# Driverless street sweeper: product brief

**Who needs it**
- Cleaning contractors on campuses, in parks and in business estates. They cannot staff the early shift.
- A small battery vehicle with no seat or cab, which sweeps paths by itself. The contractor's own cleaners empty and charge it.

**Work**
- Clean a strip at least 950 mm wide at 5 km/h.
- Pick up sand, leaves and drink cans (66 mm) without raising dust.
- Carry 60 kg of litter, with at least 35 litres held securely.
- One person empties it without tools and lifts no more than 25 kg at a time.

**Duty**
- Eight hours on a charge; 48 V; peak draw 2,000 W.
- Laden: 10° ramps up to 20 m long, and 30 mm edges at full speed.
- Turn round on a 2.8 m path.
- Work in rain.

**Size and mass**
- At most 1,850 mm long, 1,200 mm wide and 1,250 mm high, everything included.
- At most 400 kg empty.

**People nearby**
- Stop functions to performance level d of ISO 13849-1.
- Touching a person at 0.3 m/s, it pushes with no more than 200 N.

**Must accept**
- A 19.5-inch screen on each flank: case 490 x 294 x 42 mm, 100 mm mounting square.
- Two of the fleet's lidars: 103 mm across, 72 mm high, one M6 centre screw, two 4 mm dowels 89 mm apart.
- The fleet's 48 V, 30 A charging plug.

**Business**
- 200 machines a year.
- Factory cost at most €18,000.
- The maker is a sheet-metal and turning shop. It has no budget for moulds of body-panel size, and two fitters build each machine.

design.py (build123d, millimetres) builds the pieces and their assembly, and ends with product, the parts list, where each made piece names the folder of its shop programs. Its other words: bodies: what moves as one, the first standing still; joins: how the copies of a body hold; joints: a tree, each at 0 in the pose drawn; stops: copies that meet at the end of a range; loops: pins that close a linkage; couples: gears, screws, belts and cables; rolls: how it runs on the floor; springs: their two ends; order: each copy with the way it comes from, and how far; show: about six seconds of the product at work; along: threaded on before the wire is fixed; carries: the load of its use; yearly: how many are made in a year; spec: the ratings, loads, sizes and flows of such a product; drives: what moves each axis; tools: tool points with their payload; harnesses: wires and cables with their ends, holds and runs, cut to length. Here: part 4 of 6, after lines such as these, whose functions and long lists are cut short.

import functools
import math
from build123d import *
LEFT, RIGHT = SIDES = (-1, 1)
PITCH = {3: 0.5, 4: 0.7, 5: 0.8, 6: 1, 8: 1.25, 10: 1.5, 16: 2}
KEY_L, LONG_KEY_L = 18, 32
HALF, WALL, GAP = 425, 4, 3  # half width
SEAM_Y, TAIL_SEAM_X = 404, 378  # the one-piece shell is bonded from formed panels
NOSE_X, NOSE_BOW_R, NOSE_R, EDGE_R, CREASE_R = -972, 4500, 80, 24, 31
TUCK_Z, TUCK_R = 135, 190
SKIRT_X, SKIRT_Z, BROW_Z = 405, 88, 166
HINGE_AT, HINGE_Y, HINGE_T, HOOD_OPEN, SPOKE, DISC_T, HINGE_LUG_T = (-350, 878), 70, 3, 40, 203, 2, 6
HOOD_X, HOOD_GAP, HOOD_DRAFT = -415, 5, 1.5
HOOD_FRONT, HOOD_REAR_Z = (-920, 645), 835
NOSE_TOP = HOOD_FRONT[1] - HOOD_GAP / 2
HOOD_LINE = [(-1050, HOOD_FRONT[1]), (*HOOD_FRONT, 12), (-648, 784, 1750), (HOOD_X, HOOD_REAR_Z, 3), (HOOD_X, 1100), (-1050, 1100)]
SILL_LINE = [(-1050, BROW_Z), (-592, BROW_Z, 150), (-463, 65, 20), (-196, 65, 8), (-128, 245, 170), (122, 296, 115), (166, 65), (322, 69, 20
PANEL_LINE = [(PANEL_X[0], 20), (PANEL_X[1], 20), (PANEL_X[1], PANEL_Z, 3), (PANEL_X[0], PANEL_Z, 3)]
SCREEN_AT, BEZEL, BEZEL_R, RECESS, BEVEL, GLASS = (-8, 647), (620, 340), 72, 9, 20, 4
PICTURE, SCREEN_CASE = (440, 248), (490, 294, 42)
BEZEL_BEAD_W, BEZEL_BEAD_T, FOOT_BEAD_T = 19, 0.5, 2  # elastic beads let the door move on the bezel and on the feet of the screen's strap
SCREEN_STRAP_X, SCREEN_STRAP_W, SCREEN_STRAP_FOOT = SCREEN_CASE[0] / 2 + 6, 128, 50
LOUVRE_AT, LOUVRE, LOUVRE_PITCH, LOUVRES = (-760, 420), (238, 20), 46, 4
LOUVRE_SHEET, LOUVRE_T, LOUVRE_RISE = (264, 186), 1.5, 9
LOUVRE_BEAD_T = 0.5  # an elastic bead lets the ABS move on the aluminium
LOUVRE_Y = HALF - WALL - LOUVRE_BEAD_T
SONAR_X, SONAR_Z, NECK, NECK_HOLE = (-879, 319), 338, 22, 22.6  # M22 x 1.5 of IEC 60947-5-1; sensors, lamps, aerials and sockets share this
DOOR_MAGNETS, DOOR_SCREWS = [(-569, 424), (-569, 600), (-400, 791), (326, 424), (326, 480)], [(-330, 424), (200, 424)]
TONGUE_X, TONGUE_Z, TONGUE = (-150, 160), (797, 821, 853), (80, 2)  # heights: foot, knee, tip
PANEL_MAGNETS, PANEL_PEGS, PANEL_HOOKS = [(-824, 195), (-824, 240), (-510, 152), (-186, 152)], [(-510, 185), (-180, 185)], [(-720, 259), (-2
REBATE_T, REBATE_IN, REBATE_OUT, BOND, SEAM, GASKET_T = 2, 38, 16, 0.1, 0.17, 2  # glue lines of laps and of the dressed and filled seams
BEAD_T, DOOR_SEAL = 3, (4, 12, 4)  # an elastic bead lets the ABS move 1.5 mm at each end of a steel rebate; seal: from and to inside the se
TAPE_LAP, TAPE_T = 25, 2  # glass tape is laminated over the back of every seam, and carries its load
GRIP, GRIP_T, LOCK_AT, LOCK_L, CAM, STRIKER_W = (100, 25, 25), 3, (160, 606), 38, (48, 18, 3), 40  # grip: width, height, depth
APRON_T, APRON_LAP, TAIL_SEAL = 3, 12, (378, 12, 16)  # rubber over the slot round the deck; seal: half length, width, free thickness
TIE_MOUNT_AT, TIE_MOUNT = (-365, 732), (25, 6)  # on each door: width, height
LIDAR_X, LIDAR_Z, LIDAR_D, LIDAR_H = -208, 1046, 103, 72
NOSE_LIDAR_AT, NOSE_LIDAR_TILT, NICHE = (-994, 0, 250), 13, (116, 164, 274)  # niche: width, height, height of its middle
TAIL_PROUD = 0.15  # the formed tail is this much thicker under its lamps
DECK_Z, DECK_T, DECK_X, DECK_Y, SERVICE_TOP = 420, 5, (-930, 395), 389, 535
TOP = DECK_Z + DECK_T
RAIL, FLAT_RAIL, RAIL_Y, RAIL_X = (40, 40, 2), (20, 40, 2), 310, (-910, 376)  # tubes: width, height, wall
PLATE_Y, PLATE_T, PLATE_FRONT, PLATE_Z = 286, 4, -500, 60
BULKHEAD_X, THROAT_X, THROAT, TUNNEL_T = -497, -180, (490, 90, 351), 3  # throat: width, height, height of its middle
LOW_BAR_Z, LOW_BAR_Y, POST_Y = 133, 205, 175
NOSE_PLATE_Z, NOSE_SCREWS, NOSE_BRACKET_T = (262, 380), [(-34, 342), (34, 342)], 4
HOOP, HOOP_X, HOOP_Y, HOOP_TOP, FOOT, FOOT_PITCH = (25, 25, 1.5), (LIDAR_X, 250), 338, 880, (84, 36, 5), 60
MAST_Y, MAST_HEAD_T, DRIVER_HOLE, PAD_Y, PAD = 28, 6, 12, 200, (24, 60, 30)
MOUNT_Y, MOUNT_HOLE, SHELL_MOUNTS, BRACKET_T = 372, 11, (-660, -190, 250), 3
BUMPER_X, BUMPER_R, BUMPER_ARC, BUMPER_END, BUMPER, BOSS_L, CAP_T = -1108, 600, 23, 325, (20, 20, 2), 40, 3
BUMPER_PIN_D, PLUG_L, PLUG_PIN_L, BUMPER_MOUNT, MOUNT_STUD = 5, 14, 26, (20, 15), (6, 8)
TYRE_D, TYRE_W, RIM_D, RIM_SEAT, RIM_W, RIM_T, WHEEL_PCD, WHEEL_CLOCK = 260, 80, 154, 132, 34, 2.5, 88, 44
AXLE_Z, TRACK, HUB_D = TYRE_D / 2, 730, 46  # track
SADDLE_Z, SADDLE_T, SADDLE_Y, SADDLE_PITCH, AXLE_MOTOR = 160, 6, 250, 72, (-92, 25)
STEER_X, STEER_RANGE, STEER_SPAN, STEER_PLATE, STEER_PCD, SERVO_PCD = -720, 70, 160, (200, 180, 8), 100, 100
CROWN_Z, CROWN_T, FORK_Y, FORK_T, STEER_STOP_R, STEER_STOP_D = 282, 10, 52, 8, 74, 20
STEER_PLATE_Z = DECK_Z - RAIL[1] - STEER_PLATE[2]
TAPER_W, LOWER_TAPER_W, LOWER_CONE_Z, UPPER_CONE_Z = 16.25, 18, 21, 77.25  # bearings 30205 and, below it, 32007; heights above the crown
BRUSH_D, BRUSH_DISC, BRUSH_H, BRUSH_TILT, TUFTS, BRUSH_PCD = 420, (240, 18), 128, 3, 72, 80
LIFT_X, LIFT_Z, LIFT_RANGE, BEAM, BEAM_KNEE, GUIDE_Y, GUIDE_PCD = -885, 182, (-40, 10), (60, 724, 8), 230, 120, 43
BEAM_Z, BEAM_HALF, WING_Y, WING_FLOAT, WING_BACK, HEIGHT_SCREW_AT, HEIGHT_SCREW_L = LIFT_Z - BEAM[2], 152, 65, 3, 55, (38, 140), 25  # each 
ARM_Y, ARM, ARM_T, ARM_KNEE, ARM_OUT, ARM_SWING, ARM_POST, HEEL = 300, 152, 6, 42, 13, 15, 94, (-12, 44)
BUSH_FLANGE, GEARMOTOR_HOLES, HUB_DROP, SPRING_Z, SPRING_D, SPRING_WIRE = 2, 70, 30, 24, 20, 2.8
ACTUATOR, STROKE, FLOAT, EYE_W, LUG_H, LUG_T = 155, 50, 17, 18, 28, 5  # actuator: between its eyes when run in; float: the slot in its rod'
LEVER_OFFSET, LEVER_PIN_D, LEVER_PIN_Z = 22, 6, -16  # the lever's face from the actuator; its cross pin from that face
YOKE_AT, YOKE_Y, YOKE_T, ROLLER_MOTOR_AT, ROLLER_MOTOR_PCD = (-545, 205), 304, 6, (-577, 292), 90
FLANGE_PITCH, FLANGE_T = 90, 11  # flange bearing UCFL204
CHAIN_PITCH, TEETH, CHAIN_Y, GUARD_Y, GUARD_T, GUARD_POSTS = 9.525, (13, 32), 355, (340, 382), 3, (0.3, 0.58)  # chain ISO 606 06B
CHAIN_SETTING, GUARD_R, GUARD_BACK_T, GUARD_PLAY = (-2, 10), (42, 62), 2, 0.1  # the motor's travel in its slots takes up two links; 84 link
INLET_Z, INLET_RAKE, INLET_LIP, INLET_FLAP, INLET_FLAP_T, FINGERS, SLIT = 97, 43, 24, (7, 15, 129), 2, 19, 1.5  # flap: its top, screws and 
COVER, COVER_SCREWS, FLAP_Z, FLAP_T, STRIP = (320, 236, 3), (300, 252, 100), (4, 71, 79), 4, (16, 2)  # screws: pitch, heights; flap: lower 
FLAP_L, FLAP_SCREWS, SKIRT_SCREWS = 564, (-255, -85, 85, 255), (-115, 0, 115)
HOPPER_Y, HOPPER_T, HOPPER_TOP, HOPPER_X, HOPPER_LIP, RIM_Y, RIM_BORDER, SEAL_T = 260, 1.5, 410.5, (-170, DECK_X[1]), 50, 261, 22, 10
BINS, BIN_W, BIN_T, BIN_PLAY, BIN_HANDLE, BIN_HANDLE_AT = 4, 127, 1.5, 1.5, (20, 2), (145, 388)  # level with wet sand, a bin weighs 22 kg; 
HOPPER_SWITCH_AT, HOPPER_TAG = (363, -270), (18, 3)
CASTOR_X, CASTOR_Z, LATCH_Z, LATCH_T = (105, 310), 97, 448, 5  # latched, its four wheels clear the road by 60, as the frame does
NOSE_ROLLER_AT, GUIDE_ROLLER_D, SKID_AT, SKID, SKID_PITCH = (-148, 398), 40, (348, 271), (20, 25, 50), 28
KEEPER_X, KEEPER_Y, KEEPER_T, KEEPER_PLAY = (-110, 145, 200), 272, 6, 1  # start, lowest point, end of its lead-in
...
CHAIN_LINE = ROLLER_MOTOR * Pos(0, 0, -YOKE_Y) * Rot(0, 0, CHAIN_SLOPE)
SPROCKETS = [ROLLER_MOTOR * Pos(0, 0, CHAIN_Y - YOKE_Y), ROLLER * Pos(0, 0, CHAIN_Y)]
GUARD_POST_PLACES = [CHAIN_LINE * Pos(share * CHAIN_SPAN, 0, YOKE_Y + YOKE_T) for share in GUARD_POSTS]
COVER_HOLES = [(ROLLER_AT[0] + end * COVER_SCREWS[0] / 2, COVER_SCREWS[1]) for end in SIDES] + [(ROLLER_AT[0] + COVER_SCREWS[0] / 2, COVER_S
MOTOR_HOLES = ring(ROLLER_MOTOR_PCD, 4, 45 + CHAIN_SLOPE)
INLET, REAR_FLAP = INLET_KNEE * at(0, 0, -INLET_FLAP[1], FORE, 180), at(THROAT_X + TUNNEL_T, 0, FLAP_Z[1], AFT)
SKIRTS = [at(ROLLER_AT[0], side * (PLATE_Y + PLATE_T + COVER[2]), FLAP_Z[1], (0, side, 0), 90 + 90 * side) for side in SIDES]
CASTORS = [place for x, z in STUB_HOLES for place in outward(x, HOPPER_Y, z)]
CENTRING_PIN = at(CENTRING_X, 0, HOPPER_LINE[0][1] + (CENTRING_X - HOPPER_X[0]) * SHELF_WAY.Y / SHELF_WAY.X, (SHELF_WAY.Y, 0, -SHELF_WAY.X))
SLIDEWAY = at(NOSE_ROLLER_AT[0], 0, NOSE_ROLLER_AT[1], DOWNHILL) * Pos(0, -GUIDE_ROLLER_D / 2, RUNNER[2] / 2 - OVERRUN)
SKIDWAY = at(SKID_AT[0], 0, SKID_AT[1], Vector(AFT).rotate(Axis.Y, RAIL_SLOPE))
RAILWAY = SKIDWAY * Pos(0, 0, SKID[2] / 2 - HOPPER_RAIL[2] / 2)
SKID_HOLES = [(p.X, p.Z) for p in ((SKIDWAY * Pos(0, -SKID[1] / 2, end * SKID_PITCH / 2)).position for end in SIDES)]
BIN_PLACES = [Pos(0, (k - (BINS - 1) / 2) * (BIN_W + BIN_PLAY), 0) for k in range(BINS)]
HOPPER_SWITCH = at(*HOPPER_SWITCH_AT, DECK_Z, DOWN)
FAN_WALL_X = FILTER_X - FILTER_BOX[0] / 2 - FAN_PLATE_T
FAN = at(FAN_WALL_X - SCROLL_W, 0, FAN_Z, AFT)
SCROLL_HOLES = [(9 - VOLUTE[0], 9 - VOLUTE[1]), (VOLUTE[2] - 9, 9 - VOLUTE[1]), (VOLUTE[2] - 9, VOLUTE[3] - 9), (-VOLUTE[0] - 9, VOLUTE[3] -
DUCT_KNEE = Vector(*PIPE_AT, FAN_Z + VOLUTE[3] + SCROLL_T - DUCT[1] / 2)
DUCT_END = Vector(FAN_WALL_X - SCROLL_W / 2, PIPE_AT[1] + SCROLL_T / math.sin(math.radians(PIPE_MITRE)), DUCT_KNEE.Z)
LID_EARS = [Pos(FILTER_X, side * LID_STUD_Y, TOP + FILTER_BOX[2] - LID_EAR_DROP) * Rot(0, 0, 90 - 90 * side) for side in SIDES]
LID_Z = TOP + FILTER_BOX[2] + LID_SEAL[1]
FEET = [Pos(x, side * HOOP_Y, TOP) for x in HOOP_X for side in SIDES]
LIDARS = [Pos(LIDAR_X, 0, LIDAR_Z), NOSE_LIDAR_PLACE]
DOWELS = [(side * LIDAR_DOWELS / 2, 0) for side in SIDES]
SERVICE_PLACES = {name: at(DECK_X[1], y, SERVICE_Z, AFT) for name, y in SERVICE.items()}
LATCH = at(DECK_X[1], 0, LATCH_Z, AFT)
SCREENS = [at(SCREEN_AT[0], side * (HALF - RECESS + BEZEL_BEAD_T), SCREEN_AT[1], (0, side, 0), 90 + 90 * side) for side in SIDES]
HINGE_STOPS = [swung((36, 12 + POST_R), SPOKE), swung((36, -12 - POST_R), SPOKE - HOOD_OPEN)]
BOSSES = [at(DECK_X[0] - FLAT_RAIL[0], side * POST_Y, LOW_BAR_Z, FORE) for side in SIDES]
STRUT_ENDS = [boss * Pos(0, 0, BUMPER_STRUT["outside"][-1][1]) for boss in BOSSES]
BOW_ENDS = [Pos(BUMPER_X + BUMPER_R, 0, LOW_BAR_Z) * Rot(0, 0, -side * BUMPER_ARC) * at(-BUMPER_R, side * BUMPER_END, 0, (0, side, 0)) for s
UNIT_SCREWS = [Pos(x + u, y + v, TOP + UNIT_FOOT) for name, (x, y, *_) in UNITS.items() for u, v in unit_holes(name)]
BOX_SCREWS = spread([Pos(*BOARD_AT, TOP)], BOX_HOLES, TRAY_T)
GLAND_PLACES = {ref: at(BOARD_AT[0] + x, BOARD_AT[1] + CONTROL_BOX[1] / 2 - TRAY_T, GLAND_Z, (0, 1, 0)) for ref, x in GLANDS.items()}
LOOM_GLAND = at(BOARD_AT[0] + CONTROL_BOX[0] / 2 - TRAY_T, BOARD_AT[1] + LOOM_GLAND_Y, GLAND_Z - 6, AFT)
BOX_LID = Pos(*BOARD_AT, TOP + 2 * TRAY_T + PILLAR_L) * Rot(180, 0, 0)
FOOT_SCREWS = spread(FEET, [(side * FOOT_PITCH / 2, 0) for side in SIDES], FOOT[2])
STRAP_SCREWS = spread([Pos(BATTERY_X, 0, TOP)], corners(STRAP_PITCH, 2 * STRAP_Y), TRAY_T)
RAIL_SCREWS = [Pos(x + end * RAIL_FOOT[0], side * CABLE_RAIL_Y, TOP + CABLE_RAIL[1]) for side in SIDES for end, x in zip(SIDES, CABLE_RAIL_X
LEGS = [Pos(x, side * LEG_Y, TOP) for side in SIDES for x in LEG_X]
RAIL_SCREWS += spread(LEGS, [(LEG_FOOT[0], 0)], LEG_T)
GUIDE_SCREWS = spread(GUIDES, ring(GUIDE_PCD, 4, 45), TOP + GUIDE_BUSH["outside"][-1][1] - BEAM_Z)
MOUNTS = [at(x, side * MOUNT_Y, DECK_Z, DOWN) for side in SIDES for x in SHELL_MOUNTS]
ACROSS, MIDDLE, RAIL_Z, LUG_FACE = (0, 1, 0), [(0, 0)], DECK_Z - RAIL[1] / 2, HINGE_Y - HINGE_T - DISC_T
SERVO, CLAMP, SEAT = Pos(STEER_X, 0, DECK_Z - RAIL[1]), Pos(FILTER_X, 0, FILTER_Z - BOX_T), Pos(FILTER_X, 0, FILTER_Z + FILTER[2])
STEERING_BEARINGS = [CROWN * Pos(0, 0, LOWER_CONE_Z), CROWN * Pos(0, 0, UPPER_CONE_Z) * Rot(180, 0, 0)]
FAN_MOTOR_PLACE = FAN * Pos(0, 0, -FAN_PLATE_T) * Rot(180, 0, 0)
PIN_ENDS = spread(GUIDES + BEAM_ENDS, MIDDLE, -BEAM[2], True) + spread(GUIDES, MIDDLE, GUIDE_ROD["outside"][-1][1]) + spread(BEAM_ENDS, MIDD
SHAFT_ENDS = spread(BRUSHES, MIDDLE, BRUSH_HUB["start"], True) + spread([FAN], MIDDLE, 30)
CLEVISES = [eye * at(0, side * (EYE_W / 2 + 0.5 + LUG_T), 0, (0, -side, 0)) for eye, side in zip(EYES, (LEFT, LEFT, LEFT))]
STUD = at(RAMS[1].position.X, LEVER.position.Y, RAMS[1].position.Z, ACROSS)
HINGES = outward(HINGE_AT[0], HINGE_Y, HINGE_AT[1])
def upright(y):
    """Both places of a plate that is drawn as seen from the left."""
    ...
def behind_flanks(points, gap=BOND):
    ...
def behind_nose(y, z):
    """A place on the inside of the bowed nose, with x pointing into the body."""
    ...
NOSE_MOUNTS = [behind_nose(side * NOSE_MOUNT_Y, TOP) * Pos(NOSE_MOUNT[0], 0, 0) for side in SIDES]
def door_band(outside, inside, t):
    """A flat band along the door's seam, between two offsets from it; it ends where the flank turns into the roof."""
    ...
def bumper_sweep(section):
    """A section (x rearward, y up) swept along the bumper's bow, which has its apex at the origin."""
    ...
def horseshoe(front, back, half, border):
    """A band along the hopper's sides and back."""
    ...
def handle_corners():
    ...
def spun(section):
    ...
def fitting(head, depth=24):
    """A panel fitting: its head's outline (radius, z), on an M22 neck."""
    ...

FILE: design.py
def make_hood_edge_seal():
    """Under the hood's front and sides; it shuts on the edges of nose and flanks, which squeeze it by a quarter."""
    band = Pos(0, -HOOD_GAP / 3) * outline(HOOD_LINE, HOOD_GAP / 2) - outline(HOOD_LINE, -HOOD_GAP / 2)
    with BuildPart() as seal:
        extrude(Plane.XZ * band, HALF + 10, both=True)
        block(NOSE_X - 10, HOOD_X - 12, -HALF - 5, HALF + 5, 0, HOOD_REAR_Z + 5, Mode.INTERSECT)
        add(skin(), mode=Mode.INTERSECT)
        add(skin(2 * WALL), mode=Mode.SUBTRACT)
    return seal.part


@functools.cache
def tape_layer():
    return skin(WALL) - skin(WALL + TAPE_T)


def seam_band(side, x0, x1, z0, z1):
    """The room of the tape along one flank's seam, in the part that is being built."""
    block(x0, x1, *sorted((side * (SEAM_Y - TAPE_LAP), side * (HALF - WALL - BEAD_T))), z0, z1)


def make_nose_tape(side):
    with BuildPart() as tape:
        seam_band(side, NOSE_X, NOSE_X + 80, BROW_Z + 5, NOSE_TOP - 5)
        add(tape_layer(), mode=Mode.INTERSECT)
    return tape.part

def make_roof_tape():
    with BuildPart() as tape:
        for side in SIDES:
            seam_band(side, HOOD_X + 20, 600, TUCK_Z + 5, 1000)
        block(TAIL_SEAM_X - TAPE_LAP, TAIL_SEAM_X + TAPE_LAP, -SEAM_Y, SEAM_Y, 800, 1000)
        add(tape_layer(), mode=Mode.INTERSECT)
    return tape.part


def make_louvre_bead():
    """Strips side by side cover the insert's rim and the webs between its louvres."""
    slots = louvre_slots()
    with BuildPart() as bead:
        with BuildSketch():
            with Locations((LOUVRE_AT[0], LOUVRE_AT[1] + ((LOUVRES - 1) * LOUVRE_PITCH + LOUVRE[1]) / 2)):
                Rectangle(*LOUVRE_SHEET)
            add(slots, mode=Mode.SUBTRACT)
        extrude(amount=LOUVRE_BEAD_T / 2, both=True)
    return bead.part


def make_door_bead():
    return door_band(REBATE_OUT, GAP / 2 + 0.5, BEAD_T)


def make_door_seal():
    return door_band(-DOOR_SEAL[0], -DOOR_SEAL[1], DOOR_SEAL[2])


def make_panel_bead():
    outer, cuts = outline(PANEL_LINE, REBATE_OUT), [outline(PANEL_LINE, GAP / 2 + 0.5), outline(SILL_LINE, 5)]
    with BuildPart() as bead:
        with BuildSketch():
            add(outer)
            add(cuts, mode=Mode.SUBTRACT)
        extrude(amount=BEAD_T / 2, both=True)
    return bead.part


def make_hood_lock():
    housing = fitting([(14, 0), (13, 3), (0, 3)], LOCK_L)
    with BuildPart() as lock:
        add(housing)
        rod(12.1, -LOCK_L, 3, mode=Mode.SUBTRACT)
        rod(16.1, -4.05, 3, mode=Mode.SUBTRACT)
    return lock.part


def make_lock_barrel():
    with BuildPart() as barrel:
        rod(16, -4, 3)
        rod(12, -LOCK_L - 0.1, -4)
        block(-4, 4, -4, 4, -LOCK_L - CAM[2], -LOCK_L)
        block(-1, 1, -4, 4, -2, 3, Mode.SUBTRACT)  # keyway
        rod(5, -LOCK_L - CAM[2], 10 - LOCK_L, mode=Mode.SUBTRACT)
    return barrel.part


def make_lock_cam():
    reach, width, t = CAM
    with BuildPart() as cam:
        with BuildSketch():
            with Locations(((width / 2 - reach) / 2, 0)):
                RectangleRounded(reach + width / 2, width, 5)
            Rectangle(8.1, 8.1, mode=Mode.SUBTRACT)
        extrude(amount=t)
    return cam.part


def make_deck_seal():
    """A hollow D profile, drawn solid, whose ends butt on the throat's seal; the hopper's rim squeezes it by a quarter, with 55 N in all."""
    with BuildPart() as seal:
        extrude(horseshoe(THROAT_X + TUNNEL_T + SEAL_T, DECK_X[1] - 2 * DECK_T, RIM_Y - 7, SEAL_T), SEAL_T)
        fillet(seal.edges().group_by(Axis.Z)[0].filter_by(lambda e: abs(e.length - SEAL_T) > 0.1), 3.5)
    return seal.part


def make_tail_seal():
    """Stuck inside the tail round the hopper's hatch, and drawn as the service panel squeezes it."""
    half, width, t = TAIL_SEAL
    with BuildPart() as seal:
        block(DECK_X[1], DECK_X[1] + t, -half, half, TOP + DECK_T, SERVICE_TOP - 1)
        block(DECK_X[1], DECK_X[1] + t, width - half, half - width, TOP, SERVICE_TOP - 1 - width, Mode.SUBTRACT)
        add(tail_body(WALL), mode=Mode.INTERSECT)
    return seal.part


def make_tube_cap(section, radius):
    """A ribbed plug for the end of a hollow section with corners of that radius."""
    width, height, wall = section
    with BuildPart() as cap:
        with BuildSketch():
            RectangleRounded(width, height, radius)
        extrude(amount=CAP_T)
        fillet(cap.edges().group_by(Axis.Z)[-1], 1.5)
        with BuildSketch():
            RectangleRounded(width - 2 * wall + 0.06, height - 2 * wall + 0.06, radius - wall + 0.1)
        extrude(amount=-12)
    return cap.part


def make_tie_mount():
    width, height = TIE_MOUNT
    with BuildPart() as mount:
        block(-width / 2, width / 2, -width / 2, width / 2, -2, 0)
        block(-5, 5, -3, 3, -height, -2)
        block(-2.5, 2.5, -3, 3, 2 - height, -2, Mode.SUBTRACT)
    return mount.part


def make_safety_edge():
    half = BUMPER[1] / 2
    return bumper_sweep(outline([(-half, -half - 1), (-half - 11, -half - 1, 9), (-half - 11, half + 1, 9), (-half, half + 1)]))


def make_grommet(bore, hole, t):
    """A push-in grommet: a flange on one side of the sheet, and on the other a bead with a conical lead-in."""
    neck, flange, bead = hole / 2, hole / 2 + 2, hole / 2 + 0.7
    return spun([(bore / 2, -6), (neck - 1, -6), (bead, -2), (bead, 0), (neck, 0), (neck, t), (flange, t), (flange, t + 4, 1.5), (bore / 2, t + 4)])


# ---------------------------------------------------------------- standard parts
ACROSS_FLATS, NUT_H, CAP_D, BUTTON_D, HEX_KEY = {5: 8, 6: 10, 8: 13, 10: 16, 16: 24}, {5: (4.7, 6.2), 8: (6.8, 9.2), 10: (8.4, 11.4), 16: (14.8, 19.6)}, {3: 5.5, 4: 7, 5: 8.5, 6: 10, 8: 13}, {4: 7.6, 5: 9.5, 6: 10.5, 8: 14}, {3: 2.5, 4: 2.5, 5: 3, 6: 4, 8: 5}


@functools.cache
def make_screw(standard, size, length):
    with BuildPart() as screw:
        rod(size, -length, 0)
        chamfer(screw.edges().group_by(Axis.Z)[0], min(0.12 * size, 0.6))
        head = {"ISO4762": size, "ISO7380": 0.55 * size, "ISO4017": 0.65 * size, "ISO4026": 0}[standard]
        if standard == "ISO4017":
            with BuildSketch():
                RegularPolygon(ACROSS_FLATS[size] / 2, 6, major_radius=False)
            extrude(amount=head)
        else:
            if standard == "ISO4762":
                rod(CAP_D[size], 0, head)
            if standard == "ISO7380":
                add(spun([(0, 0), (BUTTON_D[size] / 2, 0), (BUTTON_D[size] / 2, 0.25 * head), (0.4 * size, head), (0, head)]))
            with BuildSketch(Plane.XY.offset(head)):
                RegularPolygon(HEX_KEY[size] / 2 if head else size / 4, 6, major_radius=False)
            extrude(amount=-0.45 * size, mode=Mode.SUBTRACT)
    return screw.part


@functools.cache
def make_ring(bore, outside, t):
    with BuildPart() as washer:
        rod(outside, 0, t)
        if bore:
            Hole(bore / 2)
    return washer.part


@functools.cache
def make_nut(size, across_flats, height, collar=0):
    with BuildPart() as nut:
        with BuildSketch():
            RegularPolygon(across_flats / 2, 6, major_radius=False)
        extrude(amount=height)
        if collar:
            rod(0.88 * across_flats, height, collar)
        Hole(size / 2)
    return nut.part


def make_lock_nut(size):
    return make_nut(size, ACROSS_FLATS[size], *NUT_H[size])


def make_wing_nut():
    with BuildPart() as nut:
        Cone(6, 4.8, 7.8, align=(Align.CENTER, Align.CENTER, Align.MIN))
        extrude(Plane.XZ * outline([(-5, 2.5), (5, 2.5), (15, 13), (10, 15.6), (3, 7.8), (-3, 7.8), (-10, 15.6), (-15, 13)]), 1.2, both=True)
        Hole(3, 20)
    return nut.part


def make_clip():
    with BuildPart() as clip:
        with BuildSketch():
            Circle(6)
            Circle(3, mode=Mode.SUBTRACT)
            Rectangle(8, 5.2, align=(Align.MIN, Align.CENTER), mode=Mode.SUBTRACT)
        extrude(amount=0.7)
    return clip.part


def make_flanged_nut():
    with BuildPart() as nut:
        add(make_nut(6, ACROSS_FLATS[6], 6))
        rod(18.5, 0, 1.5)
        Hole(3)
    return nut.part


def make_stud(length):
    with BuildPart() as stud:
        rod(6, -length, 0)
    return stud.part


@functools.cache
def make_key(size, length=KEY_L):
    with BuildPart() as key:
        with BuildSketch():
            SlotOverall(length, size)
        extrude(amount=size)
    return key.part


# ---------------------------------------------------------------- every copy's place
PLACES = {
    # frame
    "Deck": HERE,
    "Frame rail": [at(sum(RAIL_X) / 2, side * RAIL_Y, RAIL_Z, AFT) for side in SIDES],
    "Cross member": [at(STEER_X + end * STEER_SPAN / 2, 0, RAIL_Z, ACROSS) for end in SIDES],
    "Front member": [at(DECK_X[0] + FLAT_RAIL[0] / 2, 0, RAIL_Z, ACROSS)],
    "Front post": [Pos(DECK_X[0] - FLAT_RAIL[0] / 2, side * POST_Y, (DECK_Z + LOW_BAR_Z + FLAT_RAIL[1] / 2) / 2) for side in SIDES],
    "Low bar": [at(DECK_X[0] - FLAT_RAIL[0] / 2, 0, LOW_BAR_Z, ACROSS)],
    "Side plate": upright(PLATE_Y + PLATE_T / 2),
    "Bulkhead": HERE,
    "Throat wall": [at(THROAT_X, 0, 0, AFT)],
    "Throw plate": HERE,
    "Nose plate": [at(DECK_X[0] - TUNNEL_T, 0, 0, AFT)],
    "Axle saddle": [Pos(0, side * SADDLE_Y, SADDLE_Z) * Rot(0, 0, 90 - 90 * side) for side in SIDES],
    "Steering plate": [Pos(STEER_X, 0, STEER_PLATE_Z)],
    "Hopper runner": [SLIDEWAY * Pos(side * (PLATE_Y - RUNNER[0] / 2), -RUNNER[1] / 2, 0) for side in SIDES],
    "Hopper keeper": upright(KEEPER_Y),
    "Bay skid": [SKIDWAY * Pos(side * (PLATE_Y - SKID[0] / 2), -SKID[1] / 2, 0) for side in SIDES],
    "Skid screw": [place for x, z in SKID_HOLES for place in outward(x, PLATE_Y + PLATE_T, z)],
    "Bay lip": [Pos(RAIL_X[1], side * (PLATE_Y + PLATE_T), BAY_LIP_Z) * Rot(0, 0, side * BAY_FLARE) * Rot(-side * 90, 0, 0) * Pos(0, 0, -PLATE_T) for side in SIDES],
    "Centring fork": [Pos(THROAT_X + TUNNEL_T, 0, CENTRING_Z)],
    "Actuator lug": [eye * Pos(0, side * (EYE_W + 1 + LUG_T) / 2, 0) * Rot(-90, 0, 0) for eye in EYES[:2] for side in SIDES]
    + [hinge * at(end * (WING_ROOT + LUG_T / 2), 0, 0, AFT, -side * BRUSH_TILT) for side, hinge in zip(SIDES, WING_HINGES) for end in SIDES],
    "Pivot sleeve": spread(outward(YOKE_AT[0], PLATE_Y, YOKE_AT[1]), MIDDLE, 6, True) + spread(ARMS, MIDDLE, BUSH_FLANGE),
    "Stop post": spread([Pos(STEER_X, 0, STEER_PLATE_Z)], STEER_STOPS, 0, True) + OUT_STOPS + IN_STOPS + spread(ARM_ENDS, [(ARM_POST, 0)], BUSH_FLANGE + ARM_T)
    + [post for x, z in HINGE_STOPS for post in outward(HINGE_AT[0] + x, LUG_FACE, HINGE_AT[1] + z)],
    "Filter box": [Pos(FILTER_X, 0, TOP)],
    "Filter seat": [SEAT],
    "Fan wall": [at(FAN_WALL_X, 0, FAN_Z, AFT)],
    "Battery tray": [Pos(BATTERY_X, 0, TOP)],
    "Filter stud": spread([SEAT], corners(*FILTER_STUDS), SEAT_T),
    "Lid ear": LID_EARS,
    "Lid stud": spread(LID_EARS, MIDDLE, LID_STUD_L),
    # upper frame
    "Hoop foot": FEET,
    "Hoop post": spread(FEET, MIDDLE, (HOOP_TOP - HOOP[1] - TOP + FOOT[2]) / 2),
    "Hoop beam": [at(x, 0, HOOP_TOP - HOOP[1] / 2, ACROSS) for x in HOOP_X],
    "Hoop rail": [at(sum(HOOP_X) / 2, side * HOOP_Y, HOOP_TOP - HOOP[1] / 2, AFT) for side in SIDES],
    "Mast": [Pos(LIDAR_X, side * MAST_Y, (LIDAR_Z - MAST_HEAD_T + HOOP_TOP) / 2) for side in SIDES],
    "Mast head": LIDARS[:1],
    "Hinge lug": [Pos(HINGE_AT[0], 0, HINGE_AT[1]) * place for place in upright(LUG_FACE - HINGE_LUG_T / 2)],
    "Roof pad": [at(HOOP_X[1], side * PAD_Y, HOOP_TOP + PAD[2] / 2, AFT) for side in SIDES],
    "Foot screw": FOOT_SCREWS,
    # wheels and rear axle
    "Transaxle": [at(0, 0, AXLE_Z, ACROSS)],
    "Half shaft": REAR_WHEELS,
    "Axle bolt": [at(x, y, SADDLE_Z - 12, DOWN, 30) for x, y in corners(SADDLE_PITCH, 2 * SADDLE_Y)],
    "Axle nut": [Pos(x, y, SADDLE_Z + SADDLE_T) for x, y in corners(SADDLE_PITCH, 2 * SADDLE_Y)],
    "Rear hub": REAR_WHEELS,
    "Hub key": [wheel * key_place(20, -14) for wheel in REAR_WHEELS],
    "Hub washer": spread(REAR_WHEELS, MIDDLE, 10),
    "Hub nut": spread(REAR_WHEELS, MIDDLE, 13),
    "Rim half": [wheel * Rot(turn, 0, 0) for wheel in WHEELS for turn in (180, 0)],
    "Tyre": WHEELS,
    "Wheel bolt": spread(WHEELS, ring(WHEEL_PCD, 6), RIM_T),
    # steering
    "Fork crown": [CROWN],
    "Fork leg": [FRONT_WHEEL * Pos(0, 0, z) for z in (FORK_Y, -FORK_Y - FORK_T)],
    "Steering stop": [CROWN * Pos(STEER_STOP_R, 0, 0)],
    "Steering stem": [CROWN],
    "Steering housing": [CROWN],
    "Bearing cone": STEERING_BEARINGS[1:],
    "Bearing cup": STEERING_BEARINGS[1:],
    "Lower cone": STEERING_BEARINGS[:1],
    "Lower cup": STEERING_BEARINGS[:1],
    "Stem seal": [CROWN * Pos(0, 0, 12)],
    "Stem nut": [CROWN * Pos(0, 0, UPPER_CONE_Z)],
    "Stem key": [CROWN * key_place(18, STEM_KEY_Z)],
    "Housing screw": spread([CROWN], ring(STEER_PCD, 4), 78, True),
    "Steering servo": [SERVO],
    "Servo output": [SERVO],
    "Servo screw": spread([SERVO], ring(SERVO_PCD, 4, 45), 10),
    "Front hub": [FRONT_WHEEL],
    "Front axle": [FRONT_WHEEL],
    "Axle spacer": [FRONT_WHEEL * Pos(0, 0, 35)],
    "Bearing spacer": [FRONT_WHEEL],
    "Wheel bearing inner": [FRONT_WHEEL * Pos(0, 0, z) for z in (-35, 25)],
    "Wheel bearing outer": [FRONT_WHEEL * Pos(0, 0, z) for z in (-35, 25)],
    "Fork screw": outward(STEER_X, FORK_Y + FORK_T, AXLE_Z),
    # side brushes and their lift
    "Lift beam": [Pos(LIFT_X, 0, BEAM_Z)],
    "Beam lug": [EYES[2] * place for place in upright((EYE_W + 1 + LUG_T) / 2)] + [hinge * at(end * (BEAM[0] - LUG_T) / 2, 0, 0, AFT) for hinge in WING_HINGES for end in SIDES],
    "Lift wing": [end * Pos(0, 0, -BEAM[2] / 2) * Rot(90 - 90 * side, 0, 0) for side, end in zip(SIDES, BEAM_ENDS)],
    "Wing pin": WING_PINS,
    "Height screw": [nut * Pos(0, 0, HEIGHT_SCREW_L + (BEAM_Z - nut.position.Z + polar(8 / 2, BRUSH_TILT)[1]) / polar(1, BRUSH_TILT)[0]) for nut in HEIGHT_NUTS],
    "Height nut": HEIGHT_NUTS,
    "Guide rod": GUIDES,
    "Guide bush": spread(GUIDES, MIDDLE, TOP - BEAM_Z),
    "Guide screw": GUIDE_SCREWS,
    "Pivot pin": BEAM_ENDS,
    "Pin washer": PIN_ENDS,
    "Pin screw": spread(PIN_ENDS, MIDDLE, 3),
    "Pivot bush": outward(YOKE_AT[0], PLATE_Y + 6, YOKE_AT[1]) + spread(ARMS, MIDDLE, BUSH_FLANGE, True) + spread(ARMS, MIDDLE, BUSH_FLANGE + 50),
    "Brush arm": spread(ARMS, MIDDLE, BUSH_FLANGE),
    "Arm spring": [at(*a, b - a) * Pos(0, 0, POST_R) for a, b in SPRING_ENDS],
    "Brush gearmotor": spread(BRUSHES, MIDDLE, BUSH_FLANGE + ARM_T),
    "Brush shaft": BRUSHES,
    "Gearmotor screw": spread(BRUSHES, corners(GEARMOTOR_HOLES, GEARMOTOR_HOLES), BUSH_FLANGE + ARM_T + 10),
    "Brush hub": BRUSHES,
    "Shaft key": [brush * key_place(15, -HUB_DROP / 2 - 1) for brush in BRUSHES] + [FAN_MOTOR_PLACE * key_place(15, -21.5)],
    "Shaft washer": SHAFT_ENDS,
    "Shaft screw": spread(SHAFT_ENDS, MIDDLE, 2),
    "Side brush": spread(BRUSHES, MIDDLE, -HUB_DROP),
    "Brush washer": spread(BRUSHES, ring(BRUSH_PCD, 3), -HUB_DROP - BRUSH_DISC[1], True),
    "Brush bolt": spread(BRUSHES, ring(BRUSH_PCD, 3), -HUB_DROP - BRUSH_DISC[1] - 1.6, True),
    "Actuator": ACTUATORS,
    "Actuator rod": RAMS,
    "Clevis pin": CLEVISES,
    "Pin clip": spread(CLEVISES, MIDDLE, 29.55) + spread([STUD], MIDDLE, 31.55) + spread(CASTORS, MIDDLE, 18.45) + spread(WING_PINS, MIDDLE, BEAM[0] + 0.55),
    # roller
    "Cross shaft": [YOKE],
    "Drive arm": [Pos(YOKE_AT[0], YOKE_Y + YOKE_T, YOKE_AT[1]) * Rot(90, 0, 0)],
    "Idler arm": [Pos(YOKE_AT[0], -YOKE_Y, YOKE_AT[1]) * Rot(90, 0, 0)],
    "Yoke hub": outward(YOKE_AT[0], YOKE_Y - 9.5, YOKE_AT[1]),
    "Lift lever": [Plane(LEVER.position, STUD.position - LEVER.position, ACROSS).location],
    "Lever hub": [LEVER],
    "Lever pin": [LEVER * at(0, -18, LEVER_PIN_Z, ACROSS)],
    "Lift stud": [STUD],
    "Guard post": GUARD_POST_PLACES,
    "Yoke key": [YOKE * key_place(18, side * YOKE_KEY_Y) for side in SIDES],
    "Yoke shim": outward(YOKE_AT[0], PLATE_Y + 6 + BUSH_FLANGE, YOKE_AT[1]),
    "Yoke washer": outward(YOKE_AT[0], YOKE_Y + 14.5, YOKE_AT[1]),
    "Yoke screw": outward(YOKE_AT[0], YOKE_Y + 17.5, YOKE_AT[1]),
    "Roller shaft": [ROLLER],
    "Roller hub": ROLLER_HUBS,
    "Roller key": [ROLLER * key_place(20, z) for z in ROLLER_KEYS] + [ROLLER_MOTOR * key_place(18, ROLLER_KEYS[2] - YOKE_Y)],
    "Roller brush": [ROLLER],
    "Flange bearing": ROLLER_BEARINGS,
    "Bearing insert": ROLLER_BEARINGS,
    "Flange bolt": spread(ROLLER_BEARINGS, [(end * FLANGE_PITCH / 2, 0) for end in SIDES], FLANGE_T),
    "Weld nut": spread(ROLLER_BEARINGS, [(end * FLANGE_PITCH / 2, 0) for end in SIDES], -YOKE_T, True),
    "Set screw": [hub * at(18.5, 0, HUB_SCREW_Z, AFT) for hub in ROLLER_HUBS] + [unit * at(16, 0, 30.5, AFT) for unit in ROLLER_BEARINGS]
    + [wheel * at(-bore / 2 - 6, 0, 13, FORE) for wheel, bore in zip(SPROCKETS, (18, 20))],
    "Roller motor": [ROLLER_MOTOR],
    "Roller motor shaft": [ROLLER_MOTOR],
    "Motor washer": spread([ROLLER_MOTOR], MOTOR_HOLES, YOKE_T),
    "Motor screw": spread([ROLLER_MOTOR], MOTOR_HOLES, YOKE_T + 1.6),
    "Motor sprocket": SPROCKETS[:1],
    "Roller sprocket": SPROCKETS[1:],
    "Chain": [CHAIN_LINE * Pos(0, 0, CHAIN_Y)],
    "Guard back": [CHAIN_LINE * Pos(0, 0, GUARD_Y[0] - GUARD_PLAY - GUARD_BACK_T)],
    "Chain guard": [CHAIN_LINE * Pos(0, 0, GUARD_Y[0])],
    "Guard washer": spread(GUARD_POST_PLACES, MIDDLE, GUARD_Y[1] + GUARD_PLAY - YOKE_Y - YOKE_T),
    "Guard screw": spread(GUARD_POST_PLACES, MIDDLE, GUARD_Y[1] + GUARD_PLAY - YOKE_Y - YOKE_T + 2),
    "Roller cover": upright(PLATE_Y + PLATE_T + COVER[2] / 2),
    "Cover screw": [place for x, z in COVER_HOLES for place in outward(x, PLATE_Y + PLATE_T + COVER[2], z)],
    "Cross flap": [REAR_FLAP],
    "Inlet flap": [INLET],
    "Cross strip": [INLET * Pos(0, 0, INLET_FLAP_T), REAR_FLAP * Pos(0, 0, FLAP_T)],
    "Side skirt": SKIRTS,
    "Side strip": spread(SKIRTS, MIDDLE, FLAP_T),
    "Flap screw": spread([REAR_FLAP], [(x, 0) for x in FLAP_SCREWS], FLAP_T + STRIP[1]),
    "Inlet screw": spread([INLET], [(x, 0) for x in FLAP_SCREWS], INLET_FLAP_T + STRIP[1]),
    "Skirt screw": spread(SKIRTS, [(x, 0) for x in SKIRT_SCREWS], FLAP_T + STRIP[1]),
    "Flap nut": spread([REAR_FLAP], [(x, 0) for x in FLAP_SCREWS], -TUNNEL_T, True),
    "Skirt nut": spread(SKIRTS, [(x, 0) for x in SKIRT_SCREWS], -COVER[2], True),
    # hopper
    "Hopper floor": HERE,
    "Hopper side": upright(HOPPER_Y - BOX_T / 2),
    "Hopper rim": [Pos(0, 0, HOPPER_TOP)],
    "Hopper tag": [Pos(*HOPPER_SWITCH_AT, HOPPER_TOP + BOX_T)],
    "Bin floor": BIN_PLACES,
    "Bin side": [middle * place for middle in BIN_PLACES for place in upright((BIN_W - BIN_T) / 2)],
    "Bin handle": [middle * at(BIN_HANDLE_AT[0], BIN_T - BIN_W / 2, BIN_HANDLE_AT[1], ACROSS) for middle in BIN_PLACES],
    "Hopper rail": [RAILWAY * Pos(side * (HOPPER_Y + HOPPER_RAIL[0] / 2), HOPPER_RAIL[1] / 2, 0) * Rot(0, 0, 90 - 90 * side) for side in SIDES],
    "Hopper handle": HERE,
    "Handle cap": [at(*end, Vector(end) - Vector(bend)) for end, bend, *_ in (handle_corners(), handle_corners()[::-1])],
    "Castor stub": [*CASTORS, CENTRING_PIN],
    "Hopper wheel": spread(CASTORS[:4], MIDDLE, 2.2),
    "Guide roller": spread(CASTORS[4:], MIDDLE, 2.2),
    "Deck seal": [Pos(0, 0, DECK_Z - SEAL_T)],
    "Throat seal": [at(THROAT_X + TUNNEL_T, 0, THROAT[2], AFT)],
    "Hopper latch": [LATCH],
    "Wave washer": spread([LATCH], MIDDLE, LATCH_T),
    "Latch screw": spread([LATCH], MIDDLE, LATCH_T + 0.5),
    "Latch nut": spread([LATCH], MIDDLE, -DECK_T, True),
    # filter and fan
    "Panel filter": [Pos(FILTER_X, 0, FILTER_Z)],
    "Filter clamp": [CLAMP],
    "Clamp washer": spread([CLAMP], corners(*FILTER_STUDS), 0, True),
    "Wing nut": spread([CLAMP], corners(*FILTER_STUDS), -0.5, True) + [Pos(x, y, LID_Z + BOX_T) for x, y in plan(LID_EARS)],
    "Shaker": spread([SEAT], MIDDLE, SEAT_T),
    "Shaker screw": spread([SEAT], corners(*SHAKER_HOLES), SEAT_T + UNIT_FOOT),
    "Filter lid": [Pos(FILTER_X, 0, LID_Z + BOX_T) * Rot(180, 0, 0)],
    "Lid seal": [Pos(FILTER_X, 0, LID_Z - LID_SEAL[0])],
    "Scroll band": [FAN],
    "Scroll plate": [FAN],
    "Exhaust duct": [Plane(DUCT_END, AFT, ACROSS).location],
    "Elbow plate": [Pos(DUCT_KNEE) * Rot(-PIPE_MITRE, 0, 0)],
    "Exhaust pipe": [Plane(DUCT_KNEE, FORE, DOWN).location],
    "Scroll screw": spread([FAN], SCROLL_HOLES, -FAN_PLATE_T, True),
    "Fan motor": [FAN_MOTOR_PLACE],
    "Fan shaft": [FAN_MOTOR_PLACE],
    "Fan screw": spread([FAN_MOTOR_PLACE], corners(FAN_HOLES, FAN_HOLES), UNIT_FOOT),
    "Impeller hub": [FAN * Pos(0, 0, 4)],
    "Impeller disc": [FAN * Pos(0, 0, 7)],
    "Impeller ring": [FAN * Pos(0, 0, 7 + IMPELLER_T + BLADE[1])],
    "Impeller blade": [FAN * Rot(0, 0, 360 * k / BLADES) * Pos((IMPELLER_D - BLADE[0]) / 2, 0, 7 + IMPELLER_T) * Rot(90, 0, 0) for k in range(BLADES)],
    # electrics
    "Battery": [Pos(BATTERY_X, 0, TOP + TRAY_T)],
    "Battery strap": [Pos(BATTERY_X + end * STRAP_PITCH / 2, 0, TOP) for end in SIDES],
    "Strap pad": [Pos(BATTERY_X + end * STRAP_PITCH / 2, 0, TOP + STRAP_H) for end in SIDES],
    "Strap screw": STRAP_SCREWS,
    "Computer": [Pos(*UNITS["Computer"][:2], TOP)],
    "Navigation unit": [Pos(*UNITS["Navigation unit"][:2], TOP)],
    "Router": [Pos(*UNITS["Router"][:2], TOP)],
    "Converter 24 V": [Pos(*UNITS["Converter 24 V"][:2], TOP)],
    "Converter 12 V": [Pos(*UNITS["Converter 12 V"][:2], TOP)],
    "Fuse block": [Pos(*UNITS["Fuse block"][:2], TOP)],
    "Contactor": [Pos(*UNITS["Contactor"][:2], TOP)],
    "Main fuse": [Pos(*UNITS["Main fuse"][:2], TOP)],
    "Traction driver": [Pos(*UNITS["Traction driver"][:2], TOP)],
    "Roller driver": [Pos(*UNITS["Roller driver"][:2], TOP)],
    "Safety relay": [Pos(*UNITS["Safety relay"][:2], TOP)],
    "Unit screw": UNIT_SCREWS,
    "Control box": [Pos(*BOARD_AT, TOP)],
    "Box pillar": BOX_SCREWS,
    "Control lid": [BOX_LID],
    "Control seal": spread([BOX_LID], MIDDLE, TRAY_T),
    "Box screw": spread(BOX_SCREWS, MIDDLE, PILLAR_L + TRAY_T),
    "Standoff": spread([Pos(*BOARD_AT, TOP)], BOARD_HOLES),
    "Controller board": [Pos(*BOARD_AT, TOP + STANDOFF)],
    "Board screw": spread([Pos(*BOARD_AT, TOP)], BOARD_HOLES, STANDOFF + BOARD[2]),

    "Cable rail": [Pos(0, side * CABLE_RAIL_Y, TOP) for side in SIDES],
    "Cable rung": [at(x, 0, CABLE_RAIL_Z - CABLE_RAIL[1] / 2, ACROSS) for x in RUNG_X],
    "Rail screw": RAIL_SCREWS,
    "Ladder leg": LEGS,
    "Side apron": [Pos(0, 0, TOP + APRON_T / 2) * Rot(90 - 90 * side, 0, 0) for side in SIDES],
    "Nose apron": [Pos(0, 0, TOP)],
    "Tail seal": HERE,
    "Tie mount": behind_flanks([TIE_MOUNT_AT]),
    "Grommet": [Pos(x, y, DECK_Z) for x, y in GROMMETS.values()],
    "Power grommet": [Pos(x, y, DECK_Z) for x, y in POWER_GROMMETS.values()],
    "Axle grommet": [at(AXLE_CABLE_HOLE[0], PLATE_Y, AXLE_CABLE_HOLE[1], ACROSS)],
    "Box grommet": [at(SHAKER_GROMMET[0], -FILTER_BOX[1] / 2, SHAKER_GROMMET[1], ACROSS), *GLAND_PLACES.values()],
    "Loom grommet": [LOOM_GLAND],
    # sensors, lamps and switches
    "Lidar": LIDARS,
    "Lidar cap": LIDARS,
    "Lidar collar": spread(LIDARS[:1], MIDDLE, 2),
    "Lidar dowel": spread(LIDARS, DOWELS, -4),
    "Lidar screw": [lidar * Pos(0, 0, -t) * Rot(180, 0, 0) for lidar, t in zip(LIDARS, (MAST_HEAD_T, NOSE_BRACKET_T))],
    "Lidar bracket": [Pos(NOSE_LIDAR_AT)],
    "Bracket screw": [at(DECK_X[0] - TUNNEL_T - NOSE_BRACKET_T, y, z, FORE) for y, z in NOSE_SCREWS],
    "Sonar": SONAR_PLACES + spread(REAR_SONAR_PLACES + TAIL_SONAR_PLACES, MIDDLE, TAIL_PROUD),
    "Sounder": spread([SOUNDER_PLACE], MIDDLE, TAIL_PROUD),
    "Hopper switch": [HOPPER_SWITCH],
    "Camera": [CAMERA_PLACE],
    "Antenna": ANTENNA_PLACES,
    "Lamp gasket": spread(TAIL_LAMP_PLACES, MIDDLE, TAIL_PROUD) + AMBER_PLACES,
    "Amber lamp": AMBER_PLACES,
    "Tail lamp": spread(TAIL_LAMP_PLACES, MIDDLE, TAIL_PROUD),
    "Stop button": [ROOF_STOP_PLACE, SERVICE_PLACES["Rear stop"]],
    "Charge socket": [SERVICE_PLACES["Charge socket"]],
    "Isolator": [SERVICE_PLACES["Isolator"]],
    "Data port": [SERVICE_PLACES["Data port"]],
    "Panel nut": spread([*SONAR_PLACES, CAMERA_PLACE, *TAIL_LAMP_PLACES, *ANTENNA_PLACES, *AMBER_PLACES, ROOF_STOP_PLACE], MIDDLE, -WALL - 0.1, True) + spread(SERVICE_PLACES.values(), MIDDLE, -DECK_T, True)
    + spread([*REAR_SONAR_PLACES, LOCK_PLACE, *TAIL_SONAR_PLACES, SOUNDER_PLACE], MIDDLE, -WALL - 0.1, True) + spread([HOPPER_SWITCH], MIDDLE, -DECK_T, True),
    "Headlamp": HEADLAMP_PLACES,
    # shell
    "Left flank": HERE,
    "Right flank": HERE,
    "Roof": HERE,
    "Nose": HERE,
    "Tail": HERE,
    "Left nose tape": HERE,
    "Right nose tape": HERE,
    "Roof tape": HERE,
    "Upper fin": HERE,
    "Lower fin": HERE,
    "Lidar shelf": HERE,
    "Louvre insert": [at(LOUVRE_AT[0], side * LOUVRE_Y, LOUVRE_AT[1], (0, -side, 0), 90 + 90 * side) for side in SIDES],
    "Louvre bead": upright(LOUVRE_Y + LOUVRE_BEAD_T / 2),
    "Door rebate": upright(HALF - WALL - BEAD_T - REBATE_T / 2),
    "Door boss": behind_flanks(DOOR_SCREWS, 0),
    "Panel rebate": upright(HALF - WALL - BEAD_T - REBATE_T / 2),
    "Door bead": upright(HALF - WALL - BEAD_T / 2),
    "Panel bead": upright(HALF - WALL - BEAD_T / 2),
    "Door seal": upright(HALF - WALL - BEAD_T + DOOR_SEAL[2] / 2),
    "Shell bracket": [Pos(x, side * MOUNT_Y, TOP) * Rot(0, 0, 90 - 90 * side) for side in SIDES for x in SHELL_MOUNTS],
    "Shell screw": spread(MOUNTS, MIDDLE, 2),
    "Nose bracket": NOSE_MOUNTS,
    "Nose screw": spread(NOSE_MOUNTS, MIDDLE, BRACKET_T),
    "Left door": HERE,
    "Right door": HERE,
    "Left low panel": HERE,
    "Right low panel": HERE,
    "Door tongue": [Pos(x, side * (HALF - RECESS - WALL - BOND), 0) * Rot(0, 0, 90 - 90 * side) for side in SIDES for x in TONGUE_X],
    "Door washer": behind_flanks(DOOR_SCREWS, -WALL),
    "Door screw": behind_flanks(DOOR_SCREWS, -WALL - 1.6),
    "Mount washer": MOUNTS,
    "Bracket nut": spread(MOUNTS, MIDDLE, -DECK_T - BRACKET_T, True) + [at(DECK_X[0], y, z, AFT) for y, z in NOSE_SCREWS],
    "Door magnet": behind_flanks(DOOR_MAGNETS, BEAD_T),
    "Panel peg": behind_flanks(PANEL_PEGS, 0),
    "Panel hook": behind_flanks(PANEL_HOOKS, 0),
    "Panel magnet": behind_flanks(PANEL_MAGNETS, BEAD_T),
    "Screen": SCREENS,
    "Screen bezel": SCREENS,
    "Bezel bead": SCREENS,
    "Foot bead": spread(SCREENS, [(end * (SCREEN_STRAP_X + SCREEN_STRAP_FOOT / 2 + TRAY_T), 0) for end in SIDES], -BEZEL_BEAD_T - WALL),
    "Screen gasket": spread(SCREENS, MIDDLE, -GASKET_T),
    "Screen strap": SCREENS,
    "Screen screw": spread(SCREENS, corners(100, 100), -SCREEN_CASE[2] - TRAY_T, True),
    "Hood": [HOOD_PLACE],
    "Hood hinge": [Pos(HINGE_AT[0], 0, HINGE_AT[1])],
    "Hood seal": HERE,
    "Hood edge seal": HERE,
    "Hood grip": [Pos(NOSE_X + WALL, 0, NOSE_TOP)],
    "Hood striker": [behind_nose(LOCK_AT[0] - STRIKER_W, LOCK_AT[1])],
    "Hood lock": [LOCK_PLACE],
    "Lock barrel": [LOCK_PLACE],
    "Lock cam": spread([LOCK_PLACE], MIDDLE, -LOCK_L - 0.1, True),
    "Cam screw": spread([LOCK_PLACE], MIDDLE, -LOCK_L - 0.1 - CAM[2], True),
    "Friction disc": spread(HINGES, MIDDLE, -HINGE_T - DISC_T),
    "Disc spring": HINGES,
    "Hinge screw": spread(HINGES, MIDDLE, 2),
    "Hinge nut": spread(HINGES, MIDDLE, -HINGE_T - DISC_T - HINGE_LUG_T, True),
    # bumper
    "Bumper bow": [Pos(BUMPER_X, 0, LOW_BAR_Z)],
    "Bumper strut": BOSSES,
    "Bumper mount": STRUT_ENDS,
    "Tie tab": [Pos(BUMPER_X + BUMPER[0] / 2 + 0.1, 0, LOW_BAR_Z)],
    "Bow stub": [end * Pos(0, 0, BUMPER_MOUNT[1]) * Rot(0, 0, 90 - 90 * side) for side, end in zip(SIDES, STRUT_ENDS)],
    "Safety edge": [Pos(BUMPER_X, 0, LOW_BAR_Z)],
    "Bumper boss": BOSSES,
    "Bumper bush": spread(BOSSES, MIDDLE, BOSS_L),
    "Bumper spring": spread(BOSSES, MIDDLE, PLUG_Z),
    "Bumper plug": BOSSES,
    "Plug pin": [boss * at(0, -PLUG_PIN_L / 2, PLUG_Z - PLUG_L / 2, ACROSS) for boss in BOSSES],
    "Bow cap": BOW_ENDS,
    "Bar cap": outward(DECK_X[0] - FLAT_RAIL[0] / 2, LOW_BAR_Y, LOW_BAR_Z),
}


# ---------------------------------------------------------------- what each piece is
STEEL, STRONG_STEEL, STAINLESS, ACETAL = "mild steel S235", "structural steel S355", "stainless steel 304", "acetal (POM)"
BLUE, BLACK, ZINC = "#a5c8e1 paint", "#1e1f22 paint", "zinc steel"
TRANSAXLE = "transaxle 48 V 800 W 66 N m IP65: brushless motor with Hall encoder, 25:1 gearbox, differential, spring-applied brake 24 V with hand release, holding 150 N m at the axle"
STEERING_SERVO = "servo 48 V 200 W with driver, absolute encoder and 80:1 planetary gearbox, keyed hollow output"
BRUSH_MOTOR = "sealed DC motor 24 V 90 W with 25:1 gearhead, 100 rpm"
ROLLER_DRIVE = "brushless motor 48 V 800 W 1500 rpm IP65 with Hall sensors and a phase lead"
FAN_DRIVE = "brushless motor 48 V 250 W 4000 rpm with built-in CAN driver"
LINEAR_ACTUATOR = "self-locking linear actuator 24 V 36 W 750 N IP65, stroke 50, with limit switches, potentiometer and slotted rod end"
TAPER_BEARING, WHEEL_BEARING, FLANGE_UNIT, PUCK_LIDAR = "taper roller bearing 30205", "sealed ball bearing 6003-2RS", "sealed flange bearing unit UCFL204", "16-line lidar 12 V 8 W"
LOWER_BEARING, CAM_LOCK = "taper roller bearing 32007", "keyed quarter-turn cam lock IP65, M22"
SEAM_TAPE = "woven glass tape 50 wide, laid 2 thick in methacrylate"


def made(material, finish):
    return {"material": material, "finish": finish}


def bought(what, finish, grams, **more):
    return {"bought": what, "finish": finish, "grams": grams, **more}


def thread(size, z0, z1, x=0, y=0, male=False, pitch=None):
    return {"male": male, "d": size, "pitch": pitch or PITCH[size], "from": [x, y, z0], "to": [x, y, z1]}


def cross_thread(x0, x1, z):
    return {"male": False, "d": 6, "pitch": PITCH[6], "from": [x0, 0, z], "to": [x1, 0, z]}


NECK_THREAD = [thread(NECK, 0, -24, male=True, pitch=1.5)]
PIECES = {
    # frame
    "Deck": made(STEEL, BLACK),
    "Frame rail": made(STEEL, BLACK),
    "Cross member": made(STEEL, BLACK),
    "Front member": made(STEEL, BLACK),
    "Front post": made(STEEL, BLACK),
    "Low bar": made(STEEL, BLACK),
    "Side plate": made(STEEL, BLACK),
    "Bulkhead": made(STEEL, BLACK),
    "Throat wall": made(STEEL, BLACK),
    "Throw plate": made(STEEL, BLACK),
    "Nose plate": made(STEEL, BLACK),
    "Axle saddle": made(STEEL, BLACK),
    "Steering plate": made(STEEL, BLACK),
    "Hopper runner": made(STEEL, BLACK),
    "Hopper keeper": made(STEEL, BLACK),
    "Bay skid": made("PA6", "black plastic"),
    "Skid screw": {"bought": "ISO4762 M6x20"},
    "Bay lip": made(STEEL, BLACK),
    "Centring fork": made(STEEL, BLACK),
    "Actuator lug": made(STEEL, BLACK),
    "Pivot sleeve": made(STEEL, BLACK),
    "Stop post": made(STRONG_STEEL, BLACK),
    "Filter box": made(STEEL, BLACK),
    "Filter seat": made(STEEL, BLACK),
    "Fan wall": made(STEEL, BLACK),
    "Battery tray": made(STEEL, BLACK),
    "Filter stud": {"bought": f"ROD M6x{STUD_L}"},
    "Lid ear": made(STEEL, BLACK),
    "Lid stud": {"bought": f"ROD M6x{LID_STUD_L}"},
    # upper frame
    "Hoop foot": made(STEEL, BLACK),
    "Hoop post": made(STEEL, BLACK),
    "Hoop beam": made(STEEL, BLACK),
    "Hoop rail": made(STEEL, BLACK),
    "Mast": made(STEEL, BLACK),
    "Mast head": made(STEEL, BLACK),
    "Hinge lug": made(STRONG_STEEL, BLACK),
    "Roof pad": made("foam", "black foam"),
    "Foot screw": {"bought": "ISO4762 M5x10"},
    # wheels and rear axle
    "Transaxle": bought(TRANSAXLE, "aluminium", 19500),
    "Half shaft": bought(TRANSAXLE, "steel", 1250, threads=[thread(16, 9, 34, male=True)]),
    "Axle bolt": {"bought": "ISO4017 M10x35"},
    "Axle nut": {"bought": "ISO7040 M10"},
    "Rear hub": made("steel C45", BLACK),
    "Hub key": bought("parallel key DIN 6885 A 6x6x32", "steel", 9),
    "Hub washer": {"bought": "ISO7089 M16"},
    "Hub nut": {"bought": "ISO7040 M16"},
    "Rim half": made("steel DC01", BLACK),
    "Tyre": bought("solid rubber tyre 260 x 80 for a split rim", "black rubber", 3300, material="rubber NR"),
    "Wheel bolt": {"bought": "ISO4017 M8x16"},
    # steering
    "Fork crown": made(STEEL, BLACK),
    "Fork leg": made(STEEL, BLACK),
    "Steering stop": made(STEEL, BLACK),
    "Steering stem": made(STRONG_STEEL, BLACK),
    "Steering housing": made("aluminium 6061-T6", "aluminium"),
    "Bearing cone": bought(TAPER_BEARING, "steel", 100),
    "Bearing cup": bought(TAPER_BEARING, "steel", 50),
    "Lower cone": bought(LOWER_BEARING, "steel", 150),
    "Lower cup": bought(LOWER_BEARING, "steel", 75),
    "Stem seal": bought("shaft seal DIN 3760 45x62x7", "black rubber", 14, material="rubber NBR"),
    "Stem nut": bought("self-locking shaft nut M20x1", ZINC, 25, threads=[thread(20, 0, 8, pitch=1)]),
    "Stem key": bought("parallel key DIN 6885 A 6x6x32", "steel", 9),
    "Housing screw": {"bought": "ISO4017 M8x20"},
    "Steering servo": bought(STEERING_SERVO, "dark grey paint", 3400),
    "Servo output": bought(STEERING_SERVO, "steel", 250),
    "Servo screw": {"bought": "ISO4762 M6x16"},
    "Front hub": made("steel C45", BLACK),
    "Front axle": made("steel C45", ZINC),
    "Axle spacer": made(STEEL, ZINC),
    "Bearing spacer": made(STEEL, ZINC),
    "Wheel bearing inner": bought(WHEEL_BEARING, "steel", 12),
    "Wheel bearing outer": bought(WHEEL_BEARING, "steel", 28),
    "Fork screw": {"bought": "ISO4017 M8x20"},
    # side brushes and their lift
    "Lift beam": made(STEEL, BLACK),
    "Beam lug": made(STEEL, BLACK),
    "Lift wing": made(STEEL, BLACK),
    "Wing pin": made("stainless steel 303", "stainless steel"),
    "Height screw": {"bought": "ISO4017 M8x25"},
    "Height nut": {"bought": "ISO4032 M8"},
    "Guide rod": made("stainless steel 303", "stainless steel"),
    "Guide bush": made(ACETAL, "white plastic"),
    "Guide screw": {"bought": "ISO4762 M5x12"},
    "Pivot pin": made("stainless steel 303", "stainless steel"),
    "Pin washer": bought("large washer DIN 440 M8", ZINC, 13),
    "Pin screw": {"bought": "ISO7380 M8x20"},
    "Pivot bush": made("phosphor bronze", "bronze"),
    "Brush arm": made(STEEL, BLACK),
    "Arm spring": made(STAINLESS, "stainless steel"),
    "Brush gearmotor": bought(BRUSH_MOTOR, BLACK, 2900),
    "Brush shaft": bought(BRUSH_MOTOR, "steel", 150, threads=[thread(6, -HUB_DROP - 2, 15 - HUB_DROP)]),
    "Gearmotor screw": {"bought": "ISO4762 M6x16"},
    "Brush hub": made("aluminium 6061-T6", "aluminium"),
    "Shaft key": bought("parallel key DIN 6885 A 5x5x18", "steel", 4),
    "Shaft washer": bought("large washer DIN 440 M6", ZINC, 5),
    "Shaft screw": {"bought": "ISO4762 M6x16"},
    "Side brush": bought("disc side brush 420 mm, polypropylene bristles", "#3a3a3c plastic", 1300),
    "Brush washer": {"bought": "ISO7089 M8"},
    "Brush bolt": {"bought": "ISO4017 M8x35"},
    "Actuator": bought(LINEAR_ACTUATOR, "aluminium", 850),
    "Actuator rod": bought(LINEAR_ACTUATOR, "stainless steel", 150),
    "Clevis pin": made("stainless steel 303", "stainless steel"),
    "Pin clip": {"bought": "DIN6799 6"},
    # roller
    "Cross shaft": made("steel C45", ZINC),
    "Drive arm": made(STEEL, BLACK),
    "Idler arm": made(STEEL, BLACK),
    "Yoke hub": made(STEEL, BLACK),
    "Lift lever": made(STEEL, BLACK),
    "Lever hub": made(STEEL, BLACK),
    "Lever pin": bought("spring pin ISO 8752 6x36", "blackened steel", 5, material="spring steel"),
    "Lift stud": made(STRONG_STEEL, BLACK),
    "Guard post": made(STEEL, BLACK),
    "Yoke key": bought("parallel key DIN 6885 A 6x6x18", "steel", 4),
    "Yoke shim": bought("shim ring DIN 988 20x28x2", "steel", 5),
    "Yoke washer": bought("large washer DIN 440 M8", ZINC, 13),
    "Yoke screw": {"bought": "ISO4017 M8x20"},
    "Roller shaft": made("steel C45", ZINC),
    "Roller hub": made("aluminium 6061-T6", "aluminium"),
